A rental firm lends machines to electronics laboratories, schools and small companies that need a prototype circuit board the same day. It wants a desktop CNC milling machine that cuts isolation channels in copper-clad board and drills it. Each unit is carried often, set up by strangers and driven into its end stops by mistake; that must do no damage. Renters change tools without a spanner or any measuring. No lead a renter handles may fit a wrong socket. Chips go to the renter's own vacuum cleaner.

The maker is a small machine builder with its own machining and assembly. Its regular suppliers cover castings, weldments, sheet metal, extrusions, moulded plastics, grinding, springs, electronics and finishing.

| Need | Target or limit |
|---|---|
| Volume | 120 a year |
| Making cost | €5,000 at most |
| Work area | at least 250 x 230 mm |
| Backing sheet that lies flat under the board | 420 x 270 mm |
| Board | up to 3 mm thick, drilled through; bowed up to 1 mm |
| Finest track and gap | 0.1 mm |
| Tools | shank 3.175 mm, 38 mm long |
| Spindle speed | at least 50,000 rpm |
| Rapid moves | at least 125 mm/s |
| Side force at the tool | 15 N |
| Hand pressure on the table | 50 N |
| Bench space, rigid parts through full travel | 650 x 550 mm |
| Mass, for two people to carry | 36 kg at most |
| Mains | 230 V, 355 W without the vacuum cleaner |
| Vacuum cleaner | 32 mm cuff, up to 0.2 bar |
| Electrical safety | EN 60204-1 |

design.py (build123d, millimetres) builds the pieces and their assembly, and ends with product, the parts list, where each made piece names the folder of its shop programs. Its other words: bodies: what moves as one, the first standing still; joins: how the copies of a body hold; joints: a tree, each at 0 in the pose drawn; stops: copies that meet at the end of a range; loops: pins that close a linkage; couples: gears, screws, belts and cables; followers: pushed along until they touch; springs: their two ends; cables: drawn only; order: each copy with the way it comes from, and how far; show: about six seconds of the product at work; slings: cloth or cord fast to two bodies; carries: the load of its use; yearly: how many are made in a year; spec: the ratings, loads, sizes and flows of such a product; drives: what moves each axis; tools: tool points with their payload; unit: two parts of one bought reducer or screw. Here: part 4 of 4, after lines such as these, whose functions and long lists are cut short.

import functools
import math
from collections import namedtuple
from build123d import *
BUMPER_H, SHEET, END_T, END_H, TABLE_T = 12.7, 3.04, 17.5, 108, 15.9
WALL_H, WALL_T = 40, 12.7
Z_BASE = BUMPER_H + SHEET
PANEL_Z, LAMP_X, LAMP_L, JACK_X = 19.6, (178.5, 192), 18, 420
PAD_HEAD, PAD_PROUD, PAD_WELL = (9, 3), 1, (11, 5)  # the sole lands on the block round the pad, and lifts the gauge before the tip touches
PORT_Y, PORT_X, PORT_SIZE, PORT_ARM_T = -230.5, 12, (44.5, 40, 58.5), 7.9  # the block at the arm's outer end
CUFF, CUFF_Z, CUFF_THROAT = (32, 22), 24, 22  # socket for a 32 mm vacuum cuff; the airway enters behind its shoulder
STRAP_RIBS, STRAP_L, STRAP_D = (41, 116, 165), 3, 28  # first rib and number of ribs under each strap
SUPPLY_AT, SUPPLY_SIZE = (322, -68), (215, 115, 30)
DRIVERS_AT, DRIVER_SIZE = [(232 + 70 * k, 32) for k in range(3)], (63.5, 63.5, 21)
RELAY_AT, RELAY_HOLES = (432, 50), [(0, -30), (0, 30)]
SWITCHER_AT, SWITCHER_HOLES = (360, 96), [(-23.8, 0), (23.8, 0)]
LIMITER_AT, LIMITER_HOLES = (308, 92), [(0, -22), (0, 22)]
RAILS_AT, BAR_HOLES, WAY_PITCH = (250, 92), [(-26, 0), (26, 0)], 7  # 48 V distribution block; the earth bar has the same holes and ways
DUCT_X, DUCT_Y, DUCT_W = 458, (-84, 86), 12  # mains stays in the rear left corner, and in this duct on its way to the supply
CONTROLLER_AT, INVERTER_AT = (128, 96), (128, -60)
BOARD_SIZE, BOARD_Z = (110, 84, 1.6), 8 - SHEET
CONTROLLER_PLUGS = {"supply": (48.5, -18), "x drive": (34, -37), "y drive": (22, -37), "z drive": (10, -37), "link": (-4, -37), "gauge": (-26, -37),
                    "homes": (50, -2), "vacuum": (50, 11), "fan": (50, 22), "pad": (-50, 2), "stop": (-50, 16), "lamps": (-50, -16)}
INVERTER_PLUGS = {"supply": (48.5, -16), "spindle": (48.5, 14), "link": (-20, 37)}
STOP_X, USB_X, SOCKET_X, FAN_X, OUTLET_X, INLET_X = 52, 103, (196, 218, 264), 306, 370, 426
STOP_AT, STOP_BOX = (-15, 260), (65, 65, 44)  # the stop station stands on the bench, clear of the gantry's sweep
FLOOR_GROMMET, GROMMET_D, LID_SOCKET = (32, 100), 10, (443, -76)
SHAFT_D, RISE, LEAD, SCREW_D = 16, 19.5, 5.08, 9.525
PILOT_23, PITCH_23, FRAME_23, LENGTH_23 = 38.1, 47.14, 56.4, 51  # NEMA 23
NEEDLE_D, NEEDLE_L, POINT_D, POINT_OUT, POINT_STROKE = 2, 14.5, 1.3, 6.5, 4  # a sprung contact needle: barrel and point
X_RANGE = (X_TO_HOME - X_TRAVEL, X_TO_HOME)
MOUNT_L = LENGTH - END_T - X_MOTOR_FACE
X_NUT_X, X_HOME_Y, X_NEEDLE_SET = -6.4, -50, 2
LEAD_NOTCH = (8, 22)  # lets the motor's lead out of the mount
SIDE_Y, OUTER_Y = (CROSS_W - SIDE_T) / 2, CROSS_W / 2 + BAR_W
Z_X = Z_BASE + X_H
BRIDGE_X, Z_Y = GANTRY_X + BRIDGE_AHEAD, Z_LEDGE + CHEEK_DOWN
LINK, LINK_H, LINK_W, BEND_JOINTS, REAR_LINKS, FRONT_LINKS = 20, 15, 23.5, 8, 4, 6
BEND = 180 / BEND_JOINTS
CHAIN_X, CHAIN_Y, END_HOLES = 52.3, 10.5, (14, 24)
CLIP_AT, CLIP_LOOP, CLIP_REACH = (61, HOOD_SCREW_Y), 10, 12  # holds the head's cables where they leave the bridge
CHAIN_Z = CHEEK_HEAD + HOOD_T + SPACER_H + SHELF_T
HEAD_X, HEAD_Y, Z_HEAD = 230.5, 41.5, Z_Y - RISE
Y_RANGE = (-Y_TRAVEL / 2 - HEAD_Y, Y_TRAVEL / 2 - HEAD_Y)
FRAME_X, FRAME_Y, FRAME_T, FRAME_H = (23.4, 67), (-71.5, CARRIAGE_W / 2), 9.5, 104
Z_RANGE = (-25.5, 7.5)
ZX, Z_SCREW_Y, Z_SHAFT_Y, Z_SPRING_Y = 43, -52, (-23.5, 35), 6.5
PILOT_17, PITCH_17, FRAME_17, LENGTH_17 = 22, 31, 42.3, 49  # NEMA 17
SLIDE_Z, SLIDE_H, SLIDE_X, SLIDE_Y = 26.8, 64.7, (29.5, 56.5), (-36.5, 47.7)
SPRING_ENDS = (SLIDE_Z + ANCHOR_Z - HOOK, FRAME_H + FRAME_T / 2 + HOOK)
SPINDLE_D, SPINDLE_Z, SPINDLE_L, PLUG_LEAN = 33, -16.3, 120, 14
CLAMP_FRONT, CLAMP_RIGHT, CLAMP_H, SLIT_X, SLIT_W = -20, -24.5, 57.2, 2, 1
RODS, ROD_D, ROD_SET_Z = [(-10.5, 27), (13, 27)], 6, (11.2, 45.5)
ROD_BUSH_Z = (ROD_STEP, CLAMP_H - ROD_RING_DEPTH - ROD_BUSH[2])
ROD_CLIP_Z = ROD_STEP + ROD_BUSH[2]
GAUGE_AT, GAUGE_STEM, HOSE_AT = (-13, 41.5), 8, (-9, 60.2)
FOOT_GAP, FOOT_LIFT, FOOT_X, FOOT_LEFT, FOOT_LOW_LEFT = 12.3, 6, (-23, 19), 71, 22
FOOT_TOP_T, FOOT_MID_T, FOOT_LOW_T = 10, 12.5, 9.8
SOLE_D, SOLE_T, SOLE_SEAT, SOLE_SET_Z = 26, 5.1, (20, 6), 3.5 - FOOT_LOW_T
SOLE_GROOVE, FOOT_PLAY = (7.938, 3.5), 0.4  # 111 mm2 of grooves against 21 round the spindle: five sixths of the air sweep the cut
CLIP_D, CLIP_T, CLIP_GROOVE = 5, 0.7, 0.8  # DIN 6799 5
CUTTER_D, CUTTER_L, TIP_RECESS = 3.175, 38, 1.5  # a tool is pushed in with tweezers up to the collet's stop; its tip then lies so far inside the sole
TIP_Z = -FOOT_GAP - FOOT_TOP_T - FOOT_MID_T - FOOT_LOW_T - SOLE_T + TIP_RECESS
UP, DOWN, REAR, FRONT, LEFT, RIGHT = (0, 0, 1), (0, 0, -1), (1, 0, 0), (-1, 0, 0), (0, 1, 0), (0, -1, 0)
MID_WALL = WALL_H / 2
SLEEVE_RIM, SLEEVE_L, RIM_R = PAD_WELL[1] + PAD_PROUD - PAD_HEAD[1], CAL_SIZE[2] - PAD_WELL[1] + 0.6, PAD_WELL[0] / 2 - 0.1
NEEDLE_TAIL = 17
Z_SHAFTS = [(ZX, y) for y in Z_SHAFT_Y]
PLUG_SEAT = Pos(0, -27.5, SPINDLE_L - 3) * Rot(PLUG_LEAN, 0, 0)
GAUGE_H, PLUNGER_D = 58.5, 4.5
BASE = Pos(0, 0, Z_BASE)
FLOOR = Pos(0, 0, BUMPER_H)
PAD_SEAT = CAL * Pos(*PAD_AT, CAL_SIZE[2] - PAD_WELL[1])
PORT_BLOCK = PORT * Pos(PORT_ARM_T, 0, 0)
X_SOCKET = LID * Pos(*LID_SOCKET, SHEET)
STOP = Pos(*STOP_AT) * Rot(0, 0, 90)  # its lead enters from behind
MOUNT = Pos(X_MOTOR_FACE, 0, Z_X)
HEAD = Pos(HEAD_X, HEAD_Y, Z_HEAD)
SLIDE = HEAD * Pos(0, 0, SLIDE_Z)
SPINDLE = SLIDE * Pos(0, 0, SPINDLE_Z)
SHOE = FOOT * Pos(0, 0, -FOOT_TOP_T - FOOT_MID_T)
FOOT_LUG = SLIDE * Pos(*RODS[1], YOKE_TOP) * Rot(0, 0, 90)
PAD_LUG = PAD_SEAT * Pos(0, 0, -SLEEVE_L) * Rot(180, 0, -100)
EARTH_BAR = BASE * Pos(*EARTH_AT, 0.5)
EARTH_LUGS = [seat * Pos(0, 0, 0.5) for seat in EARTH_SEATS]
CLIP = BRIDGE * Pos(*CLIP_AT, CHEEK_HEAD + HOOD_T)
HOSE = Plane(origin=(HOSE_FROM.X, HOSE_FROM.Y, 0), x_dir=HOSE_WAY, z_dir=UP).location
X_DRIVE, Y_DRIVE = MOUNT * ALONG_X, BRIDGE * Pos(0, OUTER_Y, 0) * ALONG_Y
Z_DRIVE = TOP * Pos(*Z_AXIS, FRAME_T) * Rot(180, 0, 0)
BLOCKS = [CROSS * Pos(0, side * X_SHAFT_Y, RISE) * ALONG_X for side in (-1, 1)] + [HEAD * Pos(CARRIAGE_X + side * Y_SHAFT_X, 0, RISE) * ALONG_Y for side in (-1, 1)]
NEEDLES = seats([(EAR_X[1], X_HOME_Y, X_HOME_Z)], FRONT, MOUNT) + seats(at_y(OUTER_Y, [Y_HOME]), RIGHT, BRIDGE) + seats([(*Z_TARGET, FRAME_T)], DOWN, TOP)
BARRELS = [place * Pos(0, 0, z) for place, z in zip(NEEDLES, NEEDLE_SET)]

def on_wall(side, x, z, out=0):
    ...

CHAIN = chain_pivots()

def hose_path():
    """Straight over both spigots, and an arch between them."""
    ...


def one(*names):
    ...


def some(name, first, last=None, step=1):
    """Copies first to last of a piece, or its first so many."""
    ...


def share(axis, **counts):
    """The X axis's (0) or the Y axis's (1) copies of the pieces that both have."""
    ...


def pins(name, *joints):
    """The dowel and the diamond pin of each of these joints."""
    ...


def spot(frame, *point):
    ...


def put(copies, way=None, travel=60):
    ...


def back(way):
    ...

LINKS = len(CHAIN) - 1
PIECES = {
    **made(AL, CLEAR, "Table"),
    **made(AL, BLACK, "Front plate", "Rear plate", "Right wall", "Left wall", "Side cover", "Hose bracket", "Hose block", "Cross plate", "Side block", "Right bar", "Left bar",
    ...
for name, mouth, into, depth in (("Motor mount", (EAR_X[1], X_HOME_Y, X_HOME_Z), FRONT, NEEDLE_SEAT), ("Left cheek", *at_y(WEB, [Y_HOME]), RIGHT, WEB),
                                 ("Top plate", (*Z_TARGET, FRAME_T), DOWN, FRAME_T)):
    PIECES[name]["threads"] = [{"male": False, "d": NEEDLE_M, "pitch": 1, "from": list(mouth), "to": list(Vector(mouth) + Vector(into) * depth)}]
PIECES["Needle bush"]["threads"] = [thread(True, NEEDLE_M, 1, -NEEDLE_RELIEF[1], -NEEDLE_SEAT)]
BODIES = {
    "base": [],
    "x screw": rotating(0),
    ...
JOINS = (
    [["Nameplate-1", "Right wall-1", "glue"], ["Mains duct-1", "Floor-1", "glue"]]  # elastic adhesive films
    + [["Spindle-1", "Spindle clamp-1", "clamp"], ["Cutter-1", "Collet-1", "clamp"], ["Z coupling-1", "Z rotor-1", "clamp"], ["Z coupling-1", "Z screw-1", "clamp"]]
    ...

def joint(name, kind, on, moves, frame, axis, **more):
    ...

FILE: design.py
JOINTS = [
    joint("x", "slide", "base", "gantry", BLOCKS[0], REAR, range=list(X_RANGE)),
    joint("y", "slide", "gantry", "carriage", BLOCKS[2], LEFT, range=list(Y_RANGE)),
    joint("z", "slide", "carriage", "slide", SLIDE * Pos(*Z_SHAFTS[0], SLIDE_H / 2), UP, range=list(Z_RANGE)),
    joint("spindle", "hinge", "slide", "spindle", SPINDLE, DOWN),
    joint("x screw", "hinge", "base", "x screw", X_DRIVE, FRONT),
    joint("y screw", "hinge", "gantry", "y screw", Y_DRIVE, LEFT),
    joint("z screw", "hinge", "carriage", "z screw", Z_DRIVE, UP),
    joint("foot", "slide", "slide", "foot", SLIDE * Pos(*RODS[0], CLAMP_H / 2), UP, range=[0, FOOT_LIFT]),
    joint("gauge", "slide", "slide", "plunger", SLIDE * Pos(*GAUGE_AT, CLAMP_H / 2), UP, range=[0, FOOT_LIFT]),
    *[joint(f"{axis} needle", "slide", host, f"{axis} needle", place * Pos(0, 0, -NEEDLE_L), way, range=[0, POINT_STROKE])
      for axis, host, place, way in zip("xyz", ("base", "gantry", "carriage"), BARRELS, (REAR, LEFT, UP))],
    # A link turns from straight to its bend stop; the stops aren't drawn, and the ranges run 4 degrees past them
    *[joint(f"chain {k}", "hinge", f"link {k - 1}" if k > 1 else "gantry", f"link {k}", place, DOWN, limp=True,
            range=[-BEND - 4, 4] if REAR_LINKS < k <= REAR_LINKS + BEND_JOINTS else [-4, BEND + 4]) for k, place in enumerate(CHAIN[:-1], 1)],
]


def screw_group(axis, toward_motor):
    """A lead screw with all that is threaded on to it before it goes into the machine."""
    name, own, first = "XY"[axis], functools.partial(share, axis), 2 * axis + 1
    bearing = lambda k: [f"Inner ring-{k}", f"Outer ring-{k}"]
    return {"group": f"{name} screw", "steps": [
        put(one(f"{name} screw", f"{name} nut")), put(own(Nut_bracket=1), toward_motor, 180), put(own(Nut_lock_screw=1), UP, 15), put(own(Bearing_cap=1), toward_motor),
        put(bearing(first), toward_motor), put(bearing(first + 1), toward_motor), put(own(Cartridge=1), toward_motor),
        put(own(Cap_screw=3), back(toward_motor), 15), put(own(Locknut=1), toward_motor), put(own(Screw_hub=1), toward_motor), put(own(Spider=1), toward_motor),
        put(own(End_inner_ring=1, End_outer_ring=1), back(toward_motor), 20)]}


def motor_steps(axis, way):
    """The hub is clamped on the motor at the bench, and plugs into the spider."""
    name, own = "XY"[axis] + " motor", functools.partial(share, axis)
    return [{"group": name, "steps": [put(own(XY_motor=1, XY_rotor=1)), put(own(Motor_hub=1), back(way), 20)]}, put([f"@{name}"], way, 45), put(own(Motor_screw=4), way, 70)]


def guide_steps(axis, way):
    """Dowels, blocks, bushings and rings on the cross plate or the carriage plate."""
    own, first = functools.partial(share, axis), 4 * axis + 1
    return [put(pins("Block", axis + 1), UP, 20), put(own(Bush_block=2), UP, 130), put(own(Block_screw=8), DOWN, 25),
            put(some("Retaining ring", first, first + 2, 2), back(way), 20), put(some("Ball bushing", first, first + 2, 2), way, 100),
            put(some("Ball bushing", first + 1, first + 3, 2), way), put(some("Retaining ring", first + 1, first + 3, 2), way, 20), put(own(Home_target=1), way, 20)]


def needle_steps(k, way):
    return [{"group": f"needle {k}", "steps": [put([f"Needle bush-{k}"]), put([f"Home needle-{k}", f"Needle point-{k}"], back(way), 20)]}, put([f"@needle {k}"], way, 25)]


def earth_steps(k, way):
    return [put([f"Earth {name}-{k}"], way, 15) for name in ("washer", "lug", "screw")]


def locked_steps(name, copies, way, travel):
    return [put(some(f"{name} {kind}", *copies), way, travel) for kind in ("lock washer", "screw")]


ORDER = [
    put(one("Floor")), put(some("Standoff", 8) + some("Clinch nut", 5, 14), DOWN, 15), put(some("Clinch nut", 4) + one("Grip grommet"), UP, 15),
    put(some("Rubber foot", 4), DOWN, 20), put(some("Rubber foot screw", 4), DOWN, 30),
    put(some("Earth washer", 4, 5), UP, 15), put(one("Earth bar"), UP, 15), put(some("Earth screw", 4, 5), UP, 15),
    put(one("Power supply", "Stop relay", "Vacuum relay", "Inrush limiter", "Distribution block", "Mains duct", "Controller board", "Inverter board") + some("Stepper drive", 3), UP),
    *locked_steps("Supply", (1, 4), DOWN, 20), put(some("Drive screw", 12) + some("Relay screw", 8) + some("Board screw", 8), UP),
    {"group": "right wall", "steps": [put(one("Right wall")), put(one("Nameplate", "Gauge socket") + some("Lamp", 2), RIGHT, 30), put(some("Lamp nut", 2), LEFT, 15)]},
    {"group": "left wall", "steps": [put(one("Left wall")), put(one("Mains inlet", "Vacuum outlet", "Stop socket", "Spindle socket", "Z socket") + ["Motor socket-2"], LEFT),
                                     put(some("Mains screw", 4), LEFT, 20), put(one("Fan"), RIGHT), put(some("Fan screw", 4), RIGHT, 30)]},
    put(["@right wall"], UP), put(["@left wall"], LEFT), put(some("Wall screw", 10), DOWN, 30),
    # The bay is wired and tested before it is shut; the X axis plugs into its lid
    {"group": "lid", "steps": [put(one("Lid")), put(["Clinch nut-15", "Motor socket-1"], UP, 20), put(["Clinch nut-16", "Socket nut-1"], DOWN, 20), *earth_steps(1, DOWN)]},
    put(["@lid"], UP), put(some("Lid screw", 10), UP, 20),
    {"group": "rear plate", "steps": [put(one("Rear plate")), *earth_steps(3, FRONT)]},
    screw_group(0, REAR),
    {"group": "X drive", "steps": [put(["@X screw"]), put(one("Motor mount"), REAR), put(share(0, Cartridge_screw=3), FRONT, 20), *motor_steps(0, REAR), *needle_steps(1, REAR)]},
    {"group": "X axis", "steps": [put(one("Cross plate")), put(pins("Side block", 1, 2), UP, 20), *guide_steps(0, REAR), put(["@X drive"], UP, 90), put(share(0, Bracket_screw=2), DOWN, 25),
                                  put(some("X shaft", 2), FRONT, 500), put(["@rear plate"], REAR), put(some("X shaft screw", 3, 4), UP, 40), put(some("Mount screw", 4), REAR, 40)]},
    put(["@X axis"], UP, 120), put(one("Front plate"), FRONT), *locked_steps("Floor", (1, 6), DOWN, 30), put(some("X shaft screw", 2), UP, 40),
    *earth_steps(2, UP), put(["Motor plug-1"], UP, 20),
    {"group": "table", "steps": [put(one("Table")), put(some("Side cover", 2), DOWN), put(some("Side cover screw", 10), DOWN, 70)]},
    put(["@table"], UP, 80), put(some("Table screw", 8), UP, 35), put(some("Side block", 2), UP, 80), put(some("Side block bolt", 4), DOWN, 25),
    put(pins("Bar", 1), RIGHT, 20), put(pins("Bar", 2), LEFT, 20),
    {"group": "right bar", "steps": [put(one("Right bar")), put(pins("Cheek", 1), UP, 20)]}, put(["@right bar"], RIGHT, 20), put(some("Bar screw", 2), RIGHT, 40),
    {"group": "left bar", "steps": [put(one("Left bar")), put(pins("Cheek", 2), UP, 20)]}, put(["@left bar"], LEFT, 20), put(some("Bar screw", 3, 4), LEFT, 40),
    {"group": "foot rods", "steps": [put(["Foot rod-1"]), put(["Rod clip-1"], FRONT, 15)]},
    {"group": "rear rod", "steps": [put(["Foot rod-2"]), put(["Rod clip-2"], FRONT, 15)]},
    {"group": "clamp", "steps": [
        put(one("Spindle clamp")), put(some("Rod bush", 2), UP, 65), put(["@foot rods"], UP, 80), put(["@rear rod"], UP, 80), put(some("Foot spring", 2), UP), put(some("Rod bush", 3, 4), UP, 30),
        put(some("Rod bush ring", 2), UP, 15), put(some("Rod bush screw", 2), FRONT, 10), put(some("Rod bush screw", 3, 4), REAR, 20), put(one("Yoke"), UP, 20), put(one("Foot lug"), UP, 20), put(some("Yoke screw", 2), UP, 20),
        put(one("Foot top"), DOWN, 20), put(some("Rod screw", 2), DOWN, 20), put(one("Foot duct"), DOWN, 20), put(some("Duct screw", 2), DOWN, 25),
        put(one("Foot shoe"), DOWN, 20), put(some("Shoe screw", 4), DOWN, 35), put(one("Sole"), DOWN, 15), put(one("Sole screw"), REAR, 15),
        put(["Hose spigot-2"], UP, 90), put(["Spigot screw-2"], FRONT, 15)]},
    {"group": "slide", "steps": [
        put(one("Z slide")), put(some("Z retaining ring", 2, 4, 2), DOWN, 15), put(some("Z bushing", 2, 4, 2), UP, 75), put(some("Z bushing", 1, 3, 2), UP, 45),
        put(some("Z retaining ring", 1, 3, 2), UP, 15), put(["Home target-3"], UP, 20), put(one("Z spring"), UP, 80), put(one("Spring anchor"), REAR, 30),
        put(pins("Clamp", 1), FRONT, 20), put(["@clamp"], FRONT, 30), put(some("Clamp screw", 4), REAR, 45),
        put(one("Z screw", "Z nut"), DOWN, 90), put(one("Z nut lock screw"), RIGHT, 20), put(one("Z bearing block"), DOWN),
        put(one("Z inner ring", "Z outer ring"), DOWN, 25), put(["Z inner ring-2", "Z outer ring-2"], DOWN, 25),
        put(one("Z locknut"), DOWN, 15), put(one("Z bearing cap"), DOWN, 15), put(some("Z cap screw", 2), DOWN, 20)]},
    {"group": "Z drive", "steps": [put(one("Z motor", "Z rotor")), put(one("Z coupling"), DOWN, 25), put(one("Top plate"), DOWN, 30), put(some("Z motor screw", 4), DOWN, 20), put(one("Gland"), UP, 15)]},
    screw_group(1, LEFT),
    {"group": "back plate", "steps": [put(one("Back plate")), put(pins("Back plate", 1), DOWN, 20), put(pins("Back plate", 2), UP, 20)]},
    {"group": "bridge", "steps": [
        put(one("Carriage plate")), put(["@back plate"], UP, 20), put(some("Back plate screw", 4), DOWN, 30), put(["@slide"], FRONT, 80), put(some("Z block screw", 2), REAR, 25),
        put(some("Z shaft", 2), UP, 130), *locked_steps("Z shaft end", (1, 2), DOWN, 25),
        put(["@Z drive"], UP, 40), put(some("Top plate screw", 3), UP, 25), put(some("Z shaft screw", 2), REAR, 30), put(["Spring anchor-2"], FRONT, 35),
        *guide_steps(1, LEFT), put(["@Y screw"], UP, 80), put(share(1, Bracket_screw=2), DOWN, 25), put(some("Y shaft", 2), LEFT, 400),
        put(one("Right cheek"), RIGHT), put(one("Left cheek"), LEFT), put(some("Y shaft screw", 2, 4, 2), UP, 35), put(share(1, Cartridge_screw=3), RIGHT, 20),
        *motor_steps(1, LEFT), *needle_steps(2, LEFT)]},
    # The dowels set the cheeks' spacing; only then is the right cheek locked on the shafts
    put(["@bridge"], UP, 60), put(some("Cheek screw", 6), DOWN, 35), put(some("Y shaft screw", 1, 3, 2), UP, 35),
    {"group": "bridge cover", "steps": [put(one("Bridge cover")), put(some("Chain spacer", 2), UP, 15), put(one("Chain shelf"), UP, 15), put(some("Shelf screw", 2), DOWN, 70)]},
    put(["@bridge cover"], UP, 200), *locked_steps("Bridge cover", (1, 2), FRONT, 20), *locked_steps("Bridge cover", (3, 4), REAR, 20),
    put(one("Cable clip"), UP, 20), put(one("Clip screw"), UP, 20), *needle_steps(3, UP), put(one("Tie post"), REAR, 15), put(one("Chain bracket"), UP, 90), put(some("Chain bracket screw", 2), REAR, 20),
    put(one("Chain fixed end", "Chain moving end"), UP, 120), put(some("Chain screw", 4), UP, 40),
    *[{"put": some("Chain link", first, LINKS, 2), "in_place": "opened"} for first in (1, 2)],  # the links snap together, and the cables are laid in
    put(one("Z cover"), FRONT), put(some("Z cover screw", 5), FRONT, 20), put(some("Z cover screw", 6, 7), RIGHT, 20),
    {"group": "spindle", "steps": [put(one("Spindle", "Spindle shaft", "Spindle cap", "Spindle screw")), put(one("Collet"), DOWN, 40), put(one("Cutter"), DOWN, 40)]},
    put(["@spindle"], UP, 200), put(some("Pinch screw", 2), FRONT, 40), put(one("Spindle plug", "Plug boot"), (0, -math.sin(math.radians(PLUG_LEAN)), math.cos(math.radians(PLUG_LEAN))), 20),
    put(one("Gauge", "Gauge boot", "Gauge plunger"), UP, 90), put(one("Gauge screw"), FRONT, 10),
    {"group": "calibration block", "steps": [put(one("Calibration block")), put(one("Pad sleeve"), UP, 45), put(one("Touch pad"), UP, 45), put(one("Pad clamp screw"), FRONT, 15),
                                             put(one("Pad lug"), DOWN, 10), put(one("Pad screw"), DOWN, 15)]},
    put(["@calibration block"], FRONT, 20), put(some("Calibration screw", 2), FRONT, 40),
    {"group": "hose bracket", "steps": [put(one("Hose bracket")), put(one("Hose block"), REAR, 20), put(some("Hose block screw", 2), FRONT, 20)]},
    put(["@hose bracket"], REAR, 20), put(some("Hose bracket screw", 2), REAR, 45), put(["Hose spigot-1"], UP, 20), put(["Spigot screw-1"], REAR, 30),
    put(one("Hose"), UP, 40), put(one("Gauge plug"), RIGHT, 20), put(one("Spindle lead plug", "Z plug", "Stop plug") + ["Motor plug-2"], LEFT, 20), put(one("Stop box", "Stop button"), UP, 20),
]


def cable(d, finish, *stops):
    """Each stop is (body, point) or (body, point, heading); between its ends, a cable without a heading runs on smoothly."""
    points = [Vector(*stop[1]) for stop in stops]
    legs = [(b - a).normalized() for a, b in zip(points, points[1:])]
    headings = [Vector(*stop[2]) if len(stop) > 2 else legs[k - 1] + legs[k] for k, stop in enumerate(stops)]
    return {"d": d, "finish": finish, "through": [[stop[0], [round(v, 2) for v in p], [round(v, 3) for v in h.normalized()]] for stop, p, h in zip(stops, points, headings)]}


def wire(d, finish, *stops):
    """A lead inside the base; each stop is a point, or a point and its heading."""
    return cable(d, finish, *[("base", *stop) if len(stop) == 2 else ("base", stop) for stop in stops])


def heading(frame, *way):
    return tuple((frame * Pos(*way)).position - frame.position)


def in_chain(height):
    """From the chain's moving end, link by link, to its fixed end."""
    places = [("carriage", CHAIN[-1])] + [(f"link {k}", CHAIN[k - 1]) for k in range(LINKS, 0, -1)] + [("gantry", CHAIN[0] * Pos(-LINK, 0, 0))]
    return [(body, spot(place, LINK / 2, 0, height), heading(place, -1, 0, 0)) for body, place in places]


def to_plug(k, out):
    """The hanging loop from behind the Y motor to a plug in the left wall."""
    return [("gantry", (345 - 1.5 * out, 290 - 2 * out, 221 - 2 * out), (-1, 0, -0.9 - out / 30)), ("base", (240 + 3 * out, 263 - out / 2, 128), (-1 + out / 30, -0.3, -1.3)),
            ("base", spot(on_wall(1, SOCKET_X[k], MID_WALL, 43), 0, 0, 0), RIGHT)]


def on_hose(aside):
    """Under the hose's straps, down its rear leg and round to the gauge plug."""
    path, stops = hose_path(), []
    for body, share_of_way in (("foot", 0.22), ("foot", 0.33), ("base", 0.52), ("base", 0.615), ("base", 0.73), ("base", 0.87)):
        point, way = path @ share_of_way, path % share_of_way
        stops.append((body, spot(HOSE, *(point + Vector(way.Z, 0, -way.X) * (STRAP_D / 2 + 2) + Vector(0, aside, 0))), heading(HOSE, *way)))
    return stops + [("base", (450 + aside, -262, 60), (-0.6, -0.6, -1)), ("base", spot(on_wall(-1, JACK_X, PANEL_Z, 34.5), 0, 0, 0), LEFT)]


def plug(name, pin=0, way=UP, on=CONTROLLER_AT, plugs=CONTROLLER_PLUGS):
    """pin: how far a single core's contact lies from the plug's middle."""
    return spot(BASE * Pos(*on, BOARD_Z + BOARD_SIZE[2]) * Pos(*plugs[name]), 0, pin, 0), way


def inverter(name, pin=0, way=DOWN):
    return plug(name, pin, way, INVERTER_AT, INVERTER_PLUGS)


def supply(k, way=UP):
    """Terminals: 0 live, 1 neutral, 2 earth, 3 to 5 minus, 6 to 8 plus."""
    return spot(BASE * Pos(*SUPPLY_AT), SUPPLY_SIZE[0] / 2 - 8, 9.5 * (k - 4), 18), way


def drive(axis, k, way=DOWN):
    """Terminals: 0 and 1 supply, 2 to 5 motor, 8 and 9 step and direction."""
    return spot(BASE * Pos(*DRIVERS_AT[axis]), 5.08 * (5.5 - k), 16.5, 15), way


def relay(i, j, way=FRONT):
    return spot(BASE * Pos(*RELAY_AT), 9 * i, 16 * j, 31), way


def switcher(i, j, way=DOWN):
    return spot(BASE * Pos(*SWITCHER_AT), 22 * i, 14 * j, 25), way


def behind(side, x, depth, z=MID_WALL, way=None):
    """The terminals of a part in a side wall."""
    return spot(on_wall(side, x, z, -depth), 0, 0, 0), way or (0, side, 0)


def needle(k, way=1):
    return spot(BARRELS[k], 0, 0, 0), heading(NEEDLES[k], 0, 0, way)


def needle_tail(k, way=1):
    return spot(NEEDLES[k], 0, 0, NEEDLE_TAIL), heading(NEEDLES[k], 0, 0, way)


def earth(k, way):
    """The barrel of the lug under the lid (0), on the lid (1) or on the rear plate (2)."""
    return spot(EARTH_LUGS[k], 9, 0, 1.6), way


def earth_way(k, side, way):
    return spot(EARTH_BAR, WAY_PITCH * (k - 2.5), 4 * side, 4.5), way


def rail(pole, k, way=UP):
    """Way k of the switched plus (1) or the minus (-1)."""
    return spot(BASE * Pos(*RAILS_AT), WAY_PITCH * (k - 2.5), 5 * pole, 15), way


def limiter(end, way):
    """Input (-1) or output (1)."""
    return spot(BASE * Pos(*LIMITER_AT), 0, 11 * end, 19), way


def in_duct(aside, height):
    return [(spot(BASE, DUCT_X + aside, y, height), RIGHT) for y in (DUCT_Y[1] + 2, DUCT_Y[0] - 2)]


def under_lid(aside):
    """The terminals of the X axis's socket."""
    return spot(X_SOCKET, aside, 0, -15), UP


def in_clip(side):
    """One of the two cables through the clip on the bridge, and a little beyond."""
    return [("gantry", spot(CLIP, side * CLIP_LOOP / 4 - CLIP_REACH, y, CLIP_LOOP / 2 + 1), LEFT) for y in (-8, 18)]


RUBBER, GREEN, PALE, ORANGE = "black rubber", "#14503f plastic", "#c9c5b4 plastic", "#e8541e plastic"
RED, BLUE, BROWN, EARTH, GREY = "#b8231c plastic", "#1f4fa0 plastic", "#6b3d1e plastic", "#9ab52a plastic", "#8d8f92 plastic"
POLES = ((1, RED), (-1, RUBBER))
HIGH = Z_BASE + WALL_H - 5  # level of the looms under the lid
CAP_Z = Z_HEAD + FRAME_H + FRAME_T + LENGTH_17 - 4.5
CAP_X, CAP_LEFT = HEAD_X + ZX, HEAD_Y + Z_SCREW_Y + FRAME_17 / 2
RUN_X, RUN_Z = BRIDGE_X + CHAIN_X, Z_Y + CHAIN_Z
Y_MOTOR_END = (BRIDGE_X, OUTER_Y + LENGTH_23, Z_Y)
X_LEAD = spot(MOUNT, MOUNT_L - LEAD_NOTCH[0] / 2, -FRAME_23 / 2, 0)

CABLES = [
    # on the head and the bridge
    cable(4.3, RUBBER, ("slide", spot(SLIDE, *GAUGE_AT, CLAMP_H + GAUGE_H + 20), UP), ("slide", (220.4, 78.2, 383.5)), ("carriage", (247, 34, 434), (0.5, -0.85, 0)),
          ("carriage", (271.4, -7, 401)), ("carriage", spot(Z_DRIVE, 0, 0, -LENGTH_17 - 13.5), DOWN)),
    cable(5, GREEN, ("slide", spot(SPINDLE * PLUG_SEAT, 0, 0, 71.5), heading(PLUG_SEAT, 0, 0, 1)), ("carriage", (256, 12, 423), (0.8, 0.6, 0.1)), ("carriage", (299, 38, 375), (0.1, 0.2, -1)),
          ("carriage", (312, 75, 318), (0.3, 1, -0.9)), ("carriage", (325, 104, 280), DOWN), *in_chain(8), ("gantry", (RUN_X, 120, RUN_Z - 4), (0, 1, -0.06)),
          *in_clip(1), ("gantry", (400, 280, 238), (-0.7, 0.7, -0.1)), *to_plug(0, 0)),
    cable(5, PALE, ("carriage", (CAP_X + 8, CAP_LEFT, CAP_Z), LEFT), ("carriage", (279, 43, 328), DOWN), ("carriage", (300, 70, 310), (0.6, 1, -0.3)),
          ("carriage", (321, 112, 275), DOWN), *in_chain(15), ("gantry", (RUN_X - 7, 120, RUN_Z - 2), (0, 1, -0.12)), *in_clip(-1),
          ("gantry", (392, 262, 232), (-0.8, 0.5, -0.3)), *to_plug(2, 15)),
    cable(5, GREEN, ("gantry", Y_MOTOR_END, LEFT), *to_plug(1, 1.5)),
    cable(1.4, RUBBER, ("gantry", *needle(1)), ("gantry", *needle_tail(1)), ("gantry", (BRIDGE_X - FRAME_23 / 2, OUTER_Y + 42, Z_Y - 12), REAR)),
    cable(1.8, RUBBER, ("carriage", *needle(2)), ("carriage", *needle_tail(2)), ("carriage", (290, 26, 326), (1, -1, 0)), ("carriage", (312, -6, 313), (1, -0.6, -0.3)), ("carriage", (330, -11, 307), (1, 0, -0.7)),
          ("carriage", (346, -10, 285), DOWN), ("carriage", (338, -8, 273.5), FRONT), ("carriage", (322, -10, 273.5), (-1, -0.4, 0)), ("carriage", (304, -20.5, 280), (-0.6, 0, 1)),
          ("carriage", (303, -5, 325), UP), ("carriage", (CAP_X + FRAME_17 / 2, -3, CAP_Z - 2), FRONT)),
    cable(3, RUBBER, ("carriage", (CAP_X - 10, CAP_LEFT, CAP_Z), LEFT), ("carriage", (243, 72, 346), (-0.1, 0.7, 0.7)), *on_hose(-2)),
    cable(3, RUBBER, ("foot", spot(FOOT_LUG, 9, 0, 1.3), LEFT), ("foot", (243, 91, 303), (0, 0.2, 1)), ("foot", (243, 104, 368), UP), *on_hose(2)),
    # touch pad
    wire(2, ORANGE, (spot(PAD_LUG, 10, 0, 1.3), heading(PAD_LUG, 1, 0, 0.8)), (-14, 133.6, 67), (-14, 171, 27), (-8, 160, 6), (18, 118, 3),
         (spot(FLOOR, *FLOOR_GROMMET, SHEET / 2), UP), ((55, 98, 44), REAR), plug("pad", 1.25, DOWN)),
    # X axis and stop station
    wire(3.6, GREY, (X_LEAD, RIGHT), ((461, -42, Z_X + 1), (0, -1, 0.3)), ((459, -55, 105), (-0.2, -0.3, 1)), ((452, -65, 118), (-0.6, -0.8, 0)), (spot(X_SOCKET, 0, 0, 43), DOWN)),
    wire(1.4, RUBBER, needle(0), needle_tail(0), ((462, X_HOME_Y, 73), UP), ((461, -42, Z_X - 5), LEFT), ((*X_LEAD[:2], Z_X - 5), LEFT)),

    wire(4.5, RUBBER, (spot(on_wall(1, STOP_X, MID_WALL, 35), 0, 0, 0), LEFT), ((60, 226, 22), (0, 1, -0.5)), (spot(STOP, 0, -STOP_BOX[1] / 2 - 14, 13), FRONT)),
    # mains
    wire(2.8, BROWN, behind(1, INLET_X + 14, 34, 28, RIGHT), ((457, 104, 30), (0.5, -0.6, -0.7)), *in_duct(2.8, 3.5), ((452, -106, 30), (-0.6, -0.3, 0.8)), ((435, -106, HIGH - 4), FRONT), supply(0, DOWN)),
    wire(2.8, BLUE, behind(1, INLET_X + 7, 34, 28, RIGHT), ((451, 102, 33), (0.6, -0.6, -0.6)), *in_duct(0, 8.3), ((451, -99, 34), (-0.6, -0.2, 0.8)), ((435, -96.5, HIGH - 4), FRONT), supply(1, DOWN)),
    wire(2.8, BROWN, behind(1, INLET_X - 14, 34, 28, RIGHT), ((396, 109, HIGH), FRONT), switcher(1, 1)),
    wire(2.8, BROWN, switcher(1, -1, UP), ((374, 95, HIGH), (-0.3, 1, 0)), ((375, 116, HIGH - 3), (0.1, 1, -0.6)), behind(1, OUTLET_X + 7, 24)),
    wire(2.8, BLUE, behind(1, INLET_X - 18, 34, 22, RIGHT), ((396, 102, HIGH - 4), (-1, 0, 0.3)), ((368, 106, HIGH - 3), (-0.6, 1, 0)), behind(1, OUTLET_X - 7, 24)),
    # earth
    wire(2.8, EARTH, behind(1, INLET_X - 3.5, 34, 10, RIGHT), earth_way(2, 1, RIGHT)),
    wire(2.8, EARTH, earth_way(5, -1, RIGHT), ((450, 91, 20), (1, -0.4, 0)), *in_duct(-2.8, 3.5), ((446, -94, 26), (-0.7, 0, 0.7)), ((434, -88, HIGH - 5), (-1, 0.1, 0.4)), supply(2, DOWN)),
    wire(2.8, EARTH, earth_way(0, 1, LEFT), ((398, 118, 20), (-1, 0.8, 0)), ((382, 122, 24), (-1, 0, 0.3)), behind(1, OUTLET_X, 24, 16)),
    wire(2.4, EARTH, earth_way(1, -1, RIGHT), ((404, 86, 30), (-0.5, 0, 1)), ((406, 94, 49), (0.6, 0.2, 0.6)), earth(0, REAR)),
    wire(2.4, EARTH, earth(1, RIGHT), ((455, 72, 65), (1, -0.2, 0.4)), earth(2, LEFT)),
    # 48 V
    wire(2, EARTH, supply(2), (spot(BASE * Pos(*SUPPLY_AT), SUPPLY_SIZE[0] / 2 - 3, -14, 27), LEFT), supply(3, DOWN)),
    wire(3, RED, supply(8), ((432, -8, HIGH - 2), LEFT), relay(1, -1, LEFT)),
    wire(3, RED, relay(-1, -1), ((411, 42, HIGH - 4), LEFT), relay(-1, 0, REAR)),
    wire(3, RED, relay(1, 0), ((428, 56, HIGH + 1), FRONT), ((335, 58, HIGH + 1), (-1, 0.2, 0)), limiter(-1, DOWN)),
    wire(3, RED, limiter(1, UP), ((288, 101, HIGH - 3), FRONT), rail(1, 5, DOWN)),
    wire(3, RUBBER, supply(4), ((404, -56, HIGH), (-1, 0.6, 0)), ((290, 40, HIGH), (-0.6, 1, 0)), rail(-1, 5, DOWN)),
    wire(3, RED, supply(6), ((405, -42, HIGH), FRONT), ((215, -8, HIGH), (-1, 0.6, 0)), ((188, 62, HIGH - 4), (-0.4, 1, 0)), plug("supply", 2, DOWN)),
    wire(2.4, RUBBER, supply(3), ((405, -46, HIGH), FRONT), ((215, -12, HIGH), (-1, 0.6, 0)), ((185, 60, HIGH - 4), (-0.4, 1, 0)), plug("supply", -2, DOWN)),
    *[wire(2.6, colour, rail(side, 0), ((214, 66 + 4 * side, HIGH), (-0.4, -1, 0)), ((196 + 2 * side, -50, HIGH), (-0.4, -1, 0)), inverter("supply", 2 * side)) for side, colour in POLES],
    *[wire(2.6, colour, rail(side, 2 + axis), (spot(BASE * Pos(*RAILS_AT), 9 * axis - 1 + 3 * side, -16, WALL_H - 6), (axis / 2, -1, 0)),
           (spot(BASE * Pos(*DRIVERS_AT[axis]), 20 - 2 * axis + 3 * side, 29, WALL_H - 8), (axis + 0.2, -1, -0.3)), drive(axis, (1 - side) // 2))
      for axis in range(3) for side, colour in POLES],
    # stop circuit
    wire(1.4, RED, plug("stop", -1), ((62, 107, 44), (-1, 0.2, 0)), behind(1, STOP_X - 2, 15)),
    wire(2.4, RED, relay(-1, 1), ((395, 54, HIGH + 3), FRONT), ((200, 72, HIGH + 2), FRONT), ((72, 96, HIGH), (-1, 0.6, 0)), behind(1, STOP_X + 2, 15)),
    wire(2.4, RUBBER, relay(1, 1, RIGHT), ((446, 20, HIGH + 1), RIGHT), ((436, -48, HIGH - 2), (-0.5, -1, 0)), supply(5, DOWN)),
    wire(1.4, GREY, plug("stop", 1), ((66, 114, 42), FRONT), behind(1, STOP_X, 15, MID_WALL - 2)),
    # motors
    wire(3.6, GREY, drive(0, 3, UP), ((262, 22, HIGH - 2), (1, -0.5, 0)), ((400, -3, 32), (1, 0, -0.2)), ((438, -12, 28), (0.5, -1, 0)), ((443, -60, 29), RIGHT), under_lid(1.5)),
    wire(3.6, GREY, drive(1, 3, UP), ((296, 72, HIGH - 3), (-1, 0.7, 0)), ((226, 100, 40), (-0.6, 1, -0.1)), behind(1, SOCKET_X[1], 15)),
    wire(3.6, GREY, drive(2, 3, UP), ((362, 68, HIGH - 3), (-1, 0.2, 0)), ((290, 84, 44), (-1, 0.6, -0.1)), behind(1, SOCKET_X[2], 15)),
    wire(4, GREEN, inverter("spindle", 0, UP), ((192, -22, 44), (0.3, 1, 0)), ((193, 60, 40), LEFT), behind(1, SOCKET_X[0], 15)),
    # signals
    *[wire(2.2, GREY, plug(f"{name} drive"), ((190, 52 - 3 * axis, HIGH - 4), REAR), ((DRIVERS_AT[axis][0] - 28, 46, HIGH - 5), REAR), drive(axis, 9)) for axis, name in enumerate("xyz")],
    wire(2.6, GREY, plug("link"), ((117, 20, 46), (-0.2, -1, 0)), inverter("link")),
    wire(3, GREY, plug("gauge"), ((104, 30, HIGH - 2), RIGHT), ((150, -110, HIGH - 4), (1, -0.7, 0)), ((215, -131, 42), REAR), ((395, -131, 38), REAR),
         behind(-1, JACK_X - 5, 13.9, PANEL_Z, (1, -0.2, 0))),
    *[wire(1.2, colour, plug("lamps", 2.5 if side > 0 else -2.5 * k), ((72 + side, 50, HIGH - 4), RIGHT), ((110, side - 108, 42), (1, -0.4, 0)), ((x - 8, side - 118, 37), (1, -0.6, 0)), behind(-1, x + 1.5 * side, LAMP_L, PANEL_Z))
      for k, x in enumerate(LAMP_X) for side, colour in POLES],
    *[wire(1.4, colour, plug("vacuum", -1.25 * side), ((195, 105 + side, HIGH - 3), REAR), ((322, 96 + 13 * side, HIGH - 2), REAR), switcher(-1, side)) for side, colour in POLES],
    *[wire(1.2, colour, plug("fan", -1.25 * side), ((195, 116 - side, HIGH - 1), REAR), ((268, 122 - side, HIGH), REAR), behind(1, FAN_X - 17.5, WALL_T + 5 + 3 * side, 30, REAR)) for side, colour in POLES],
    *[wire(1.4, GREY, plug("homes", 2.5 * k), ((x - 16, 106, 44), (1, 0.4, 0)), behind(1, x - 4, 15)) for k, x in enumerate(SOCKET_X[1:])],
    wire(1.4, RUBBER, plug("homes", -2.5), ((192, 70, 42), (0.2, -1, 0)), ((215, -5, 40), REAR), ((400, -6, 36), REAR), ((435, -14, 33), (0.4, -1, 0)), ((439, -60, 33), RIGHT), under_lid(-2.5)),
]


def chain_angles(y, before):
    """The chain's hinges with the carriage at y; two in the bend are left to close the loop."""
    bent = lambda k, at: min(max(min(k - REAR_LINKS + at / 2 / LINK, REAR_LINKS + BEND_JOINTS + 1 - k - at / 2 / LINK), 0), 1)
    closing = [k for k in range(1, LINKS + 1) if bent(k, y) == bent(k, before) == 1]
    return {f"chain {k}": round(BEND * (bent(k, y) - bent(k, 0)), 2) for k in range(1, LINKS + 1) if k not in (closing[0], closing[-1])}


def show(*moves):
    """Each move is (x, y, z, spindle turns, seconds), and the foot's lift if it has landed."""
    steps, last, turns = [], 0, 0
    for x, y, z, spin, seconds, *lift in moves:
        turns += spin
        steps.append({"move": {"x": x, "y": y, "z": z, "spindle": 360 * turns, "foot": sum(lift), **chain_angles(y, last)}, "seconds": seconds})
        last = y
    return steps


TOUCH_X, TOUCH_Y, TOUCH_Z = (round(v, 2) for v in (PAD_SEAT * Pos(0, 0, SLEEVE_RIM + PAD_HEAD[1])).position - (SLIDE * Pos(0, 0, TIP_Z)).position)
CUT_Z, HOP_Z = -23, -15
SHOW = show(
    (X_RANGE[1], Y_RANGE[1], Z_RANGE[1], 0, 0.6),  # the axes home
    (TOUCH_X, TOUCH_Y, 0, 0, 1.95), (TOUCH_X, TOUCH_Y, TOUCH_Z, 0, 0.3, TIP_RECESS - PAD_PROUD), (TOUCH_X, TOUCH_Y, 0, 0, 0.2),  # the gauge is zeroed as the tip touches the pad
    (-170, -10, 0, 2, 0.55), (-170, -10, CUT_Z, 1, 0.25), (-170, -70, CUT_Z, 2, 0.45), (-120, -120, CUT_Z, 2, 0.45), (-60, -120, CUT_Z, 2, 0.45),  # a track is cut
    (-60, -120, HOP_Z, 1, 0.15), (-60, -100, HOP_Z, 1, 0.2), (-60, -100, CUT_Z - 1.5, 1, 0.15), (-60, -100, HOP_Z, 1, 0.15),  # a hole is drilled
    (-30, -50, 0, 1, 0.4), (0, 0, 0, 0, 0.4))

product = {
    "name": "Accurate desktop circuit board mill",
    "yearly": 120,
    "pieces": PIECES,
    "bodies": BODIES,
    "joins": JOINS,
    "joints": JOINTS,
    "loops": [{"between": [f"link {LINKS}", "carriage"], "at": spot(CHAIN[-1], 0, 0, 0), "axis": list(DOWN)}],
    "couples": [{"follows": f"{axis.lower()} screw", "drive": axis.lower(), "ratio": 360 / LEAD * way, "between": one(f"{axis} screw", f"{axis} nut"), "unit": True}
                for axis, way in (("X", 1), ("Y", -1), ("Z", -1))],
    "followers": [{"joint": "gauge", "between": one("Gauge plunger", "Foot top"), "toward": -1}]
    + [{"joint": f"{axis} needle", "between": [f"Needle point-{k}", f"Home target-{k}"], "toward": -1} for k, axis in enumerate("xyz", 1)],
    "stops": [{"joint": "foot", "at": 0, "between": one("Rod clip", "Rod bush")}, {"joint": "foot", "at": FOOT_LIFT, "between": one("Foot duct", "Spindle")}],
    "springs": [{"copy": "Z spring-1", "from": ["slide", spot(HEAD, ZX, Z_SPRING_Y, SPRING_ENDS[0])], "to": ["carriage", spot(HEAD, ZX, Z_SPRING_Y, SPRING_ENDS[1])]}]
    + [{"copy": f"Foot spring-{k}", "from": ["foot", spot(SLIDE, *p, ROD_CLIP_Z + CLIP_T)], "to": ["slide", spot(SLIDE, *p, ROD_BUSH_Z[1])]} for k, p in enumerate(RODS, 1)],
    # Thrust = 2 pi x efficiency x torque / lead: X and Y 0.35 N m at full speed and 0.9 at rest, 50%; Z 0.15 and 0.45 N m, 60%
    "drives": [{"joint": "x", "by": one("XY motor", "XY rotor"), "rated": 210, "peak": 550, "speed": 150},
               {"joint": "y", "by": ["XY motor-2", "XY rotor-2"], "rated": 210, "peak": 550, "speed": 150},
               {"joint": "z", "by": one("Z motor", "Z rotor"), "rated": 110, "peak": 330, "speed": 150},
               {"joint": "spindle", "by": one("Spindle", "Spindle shaft"), "rated": 0.027, "peak": 0.04, "speed": 360000}],
    "tools": [{"on": "Cutter-1", "at": spot(SLIDE, 0, 0, TIP_Z), "payload_kg": 0.5}],
    "slings": [["Hose-1", "base", "foot"]],
    # Rails and wiring inside the base
    #   Mains 100-240 V, 355 W: inlet with switch, fuse and filter -> duct -> supply; live -> vacuum relay -> outlet
    #   Earth: a way of the earth bar each for inlet, supply, outlet and lid; a strap from lid to rear plate; threads, fits and countersinks are masked in anodising, and bond the other plates
    #   48 V 6.25 A from the supply, minus earthed: controller board direct; both contacts of the stop relay in series -> inrush limiter (6 A at most) -> distribution block -> stepper drives, inverter board
    #   48 V behind the controller's 1 A fuse: its converter, and by its stop plug both contacts of the stop button
    #   Stop button, by its lead and the stop socket: one contact in the relay's 48 V coil circuit, the other to the controller, which also stops steps and spindle
    #   The inverter reports its link voltage; if this stays up with the button pressed, the relay has welded, and the controller won't start again
    #   5 V 0.5 A on the controller board: microcontroller, USB bridge, gauge, lamps, fan, vacuum relay input
    #   12 V 0.5 A and 3.3 V on the inverter board: gate drivers and signal processor
    #   X motor 2.8 A: drive 1, A-coded socket in the lid.  Y motor 2.8 A: drive 2, A-coded socket, green cable.  Z motor 1.7 A: drive 3, B-coded socket, pale cable in the chain
    #   Spindle 30 V, 4.1 A a phase: inverter board, S-coded socket, green cable in the chain; its earth core, by the socket's shell, is the return of the touch pad
    #   Home needles: fifth cores of their motor cables; pulled up on the controller, closed to the frame
    #   Gauge: terminal cap of the Z motor, lead on the hose, gauge socket, line receiver.  Touch pad: orange wire through the floor
    #   A motor's or a signal's cores are drawn as one cable, and the plugs on boards and drives are left out
    "cables": CABLES,
    "order": ORDER,
    "show": SHOW,
    "carries": [{"on": ["Table-1"], "newtons": 50}],
    "spec": {"grams": 32000, "volts": 230, "watts": 355, "mates": [["Top plate-1", "NEMA 17"], ["Left cheek-1", "NEMA 23"], ["Motor mount-1", "NEMA 23"]],
             "loads": [{"on": "Cutter-1", "newtons": 15, "way": list(REAR), "at": spot(SLIDE, 0, 0, TIP_Z + 8)}],
             # The air is sucked, not pressed: 0.2 bar is the vacuum cleaner's most
             "flows": [{"of": "air", "bar": 0.2, "in": spot(SHOE, 4.5, 0, SOLE_GROOVE[1] - FOOT_LOW_T - SOLE_T), "out": spot(PORT_BLOCK, PORT_SIZE[0] - 3, 0, CUFF_Z), "bore": 10}]},
}
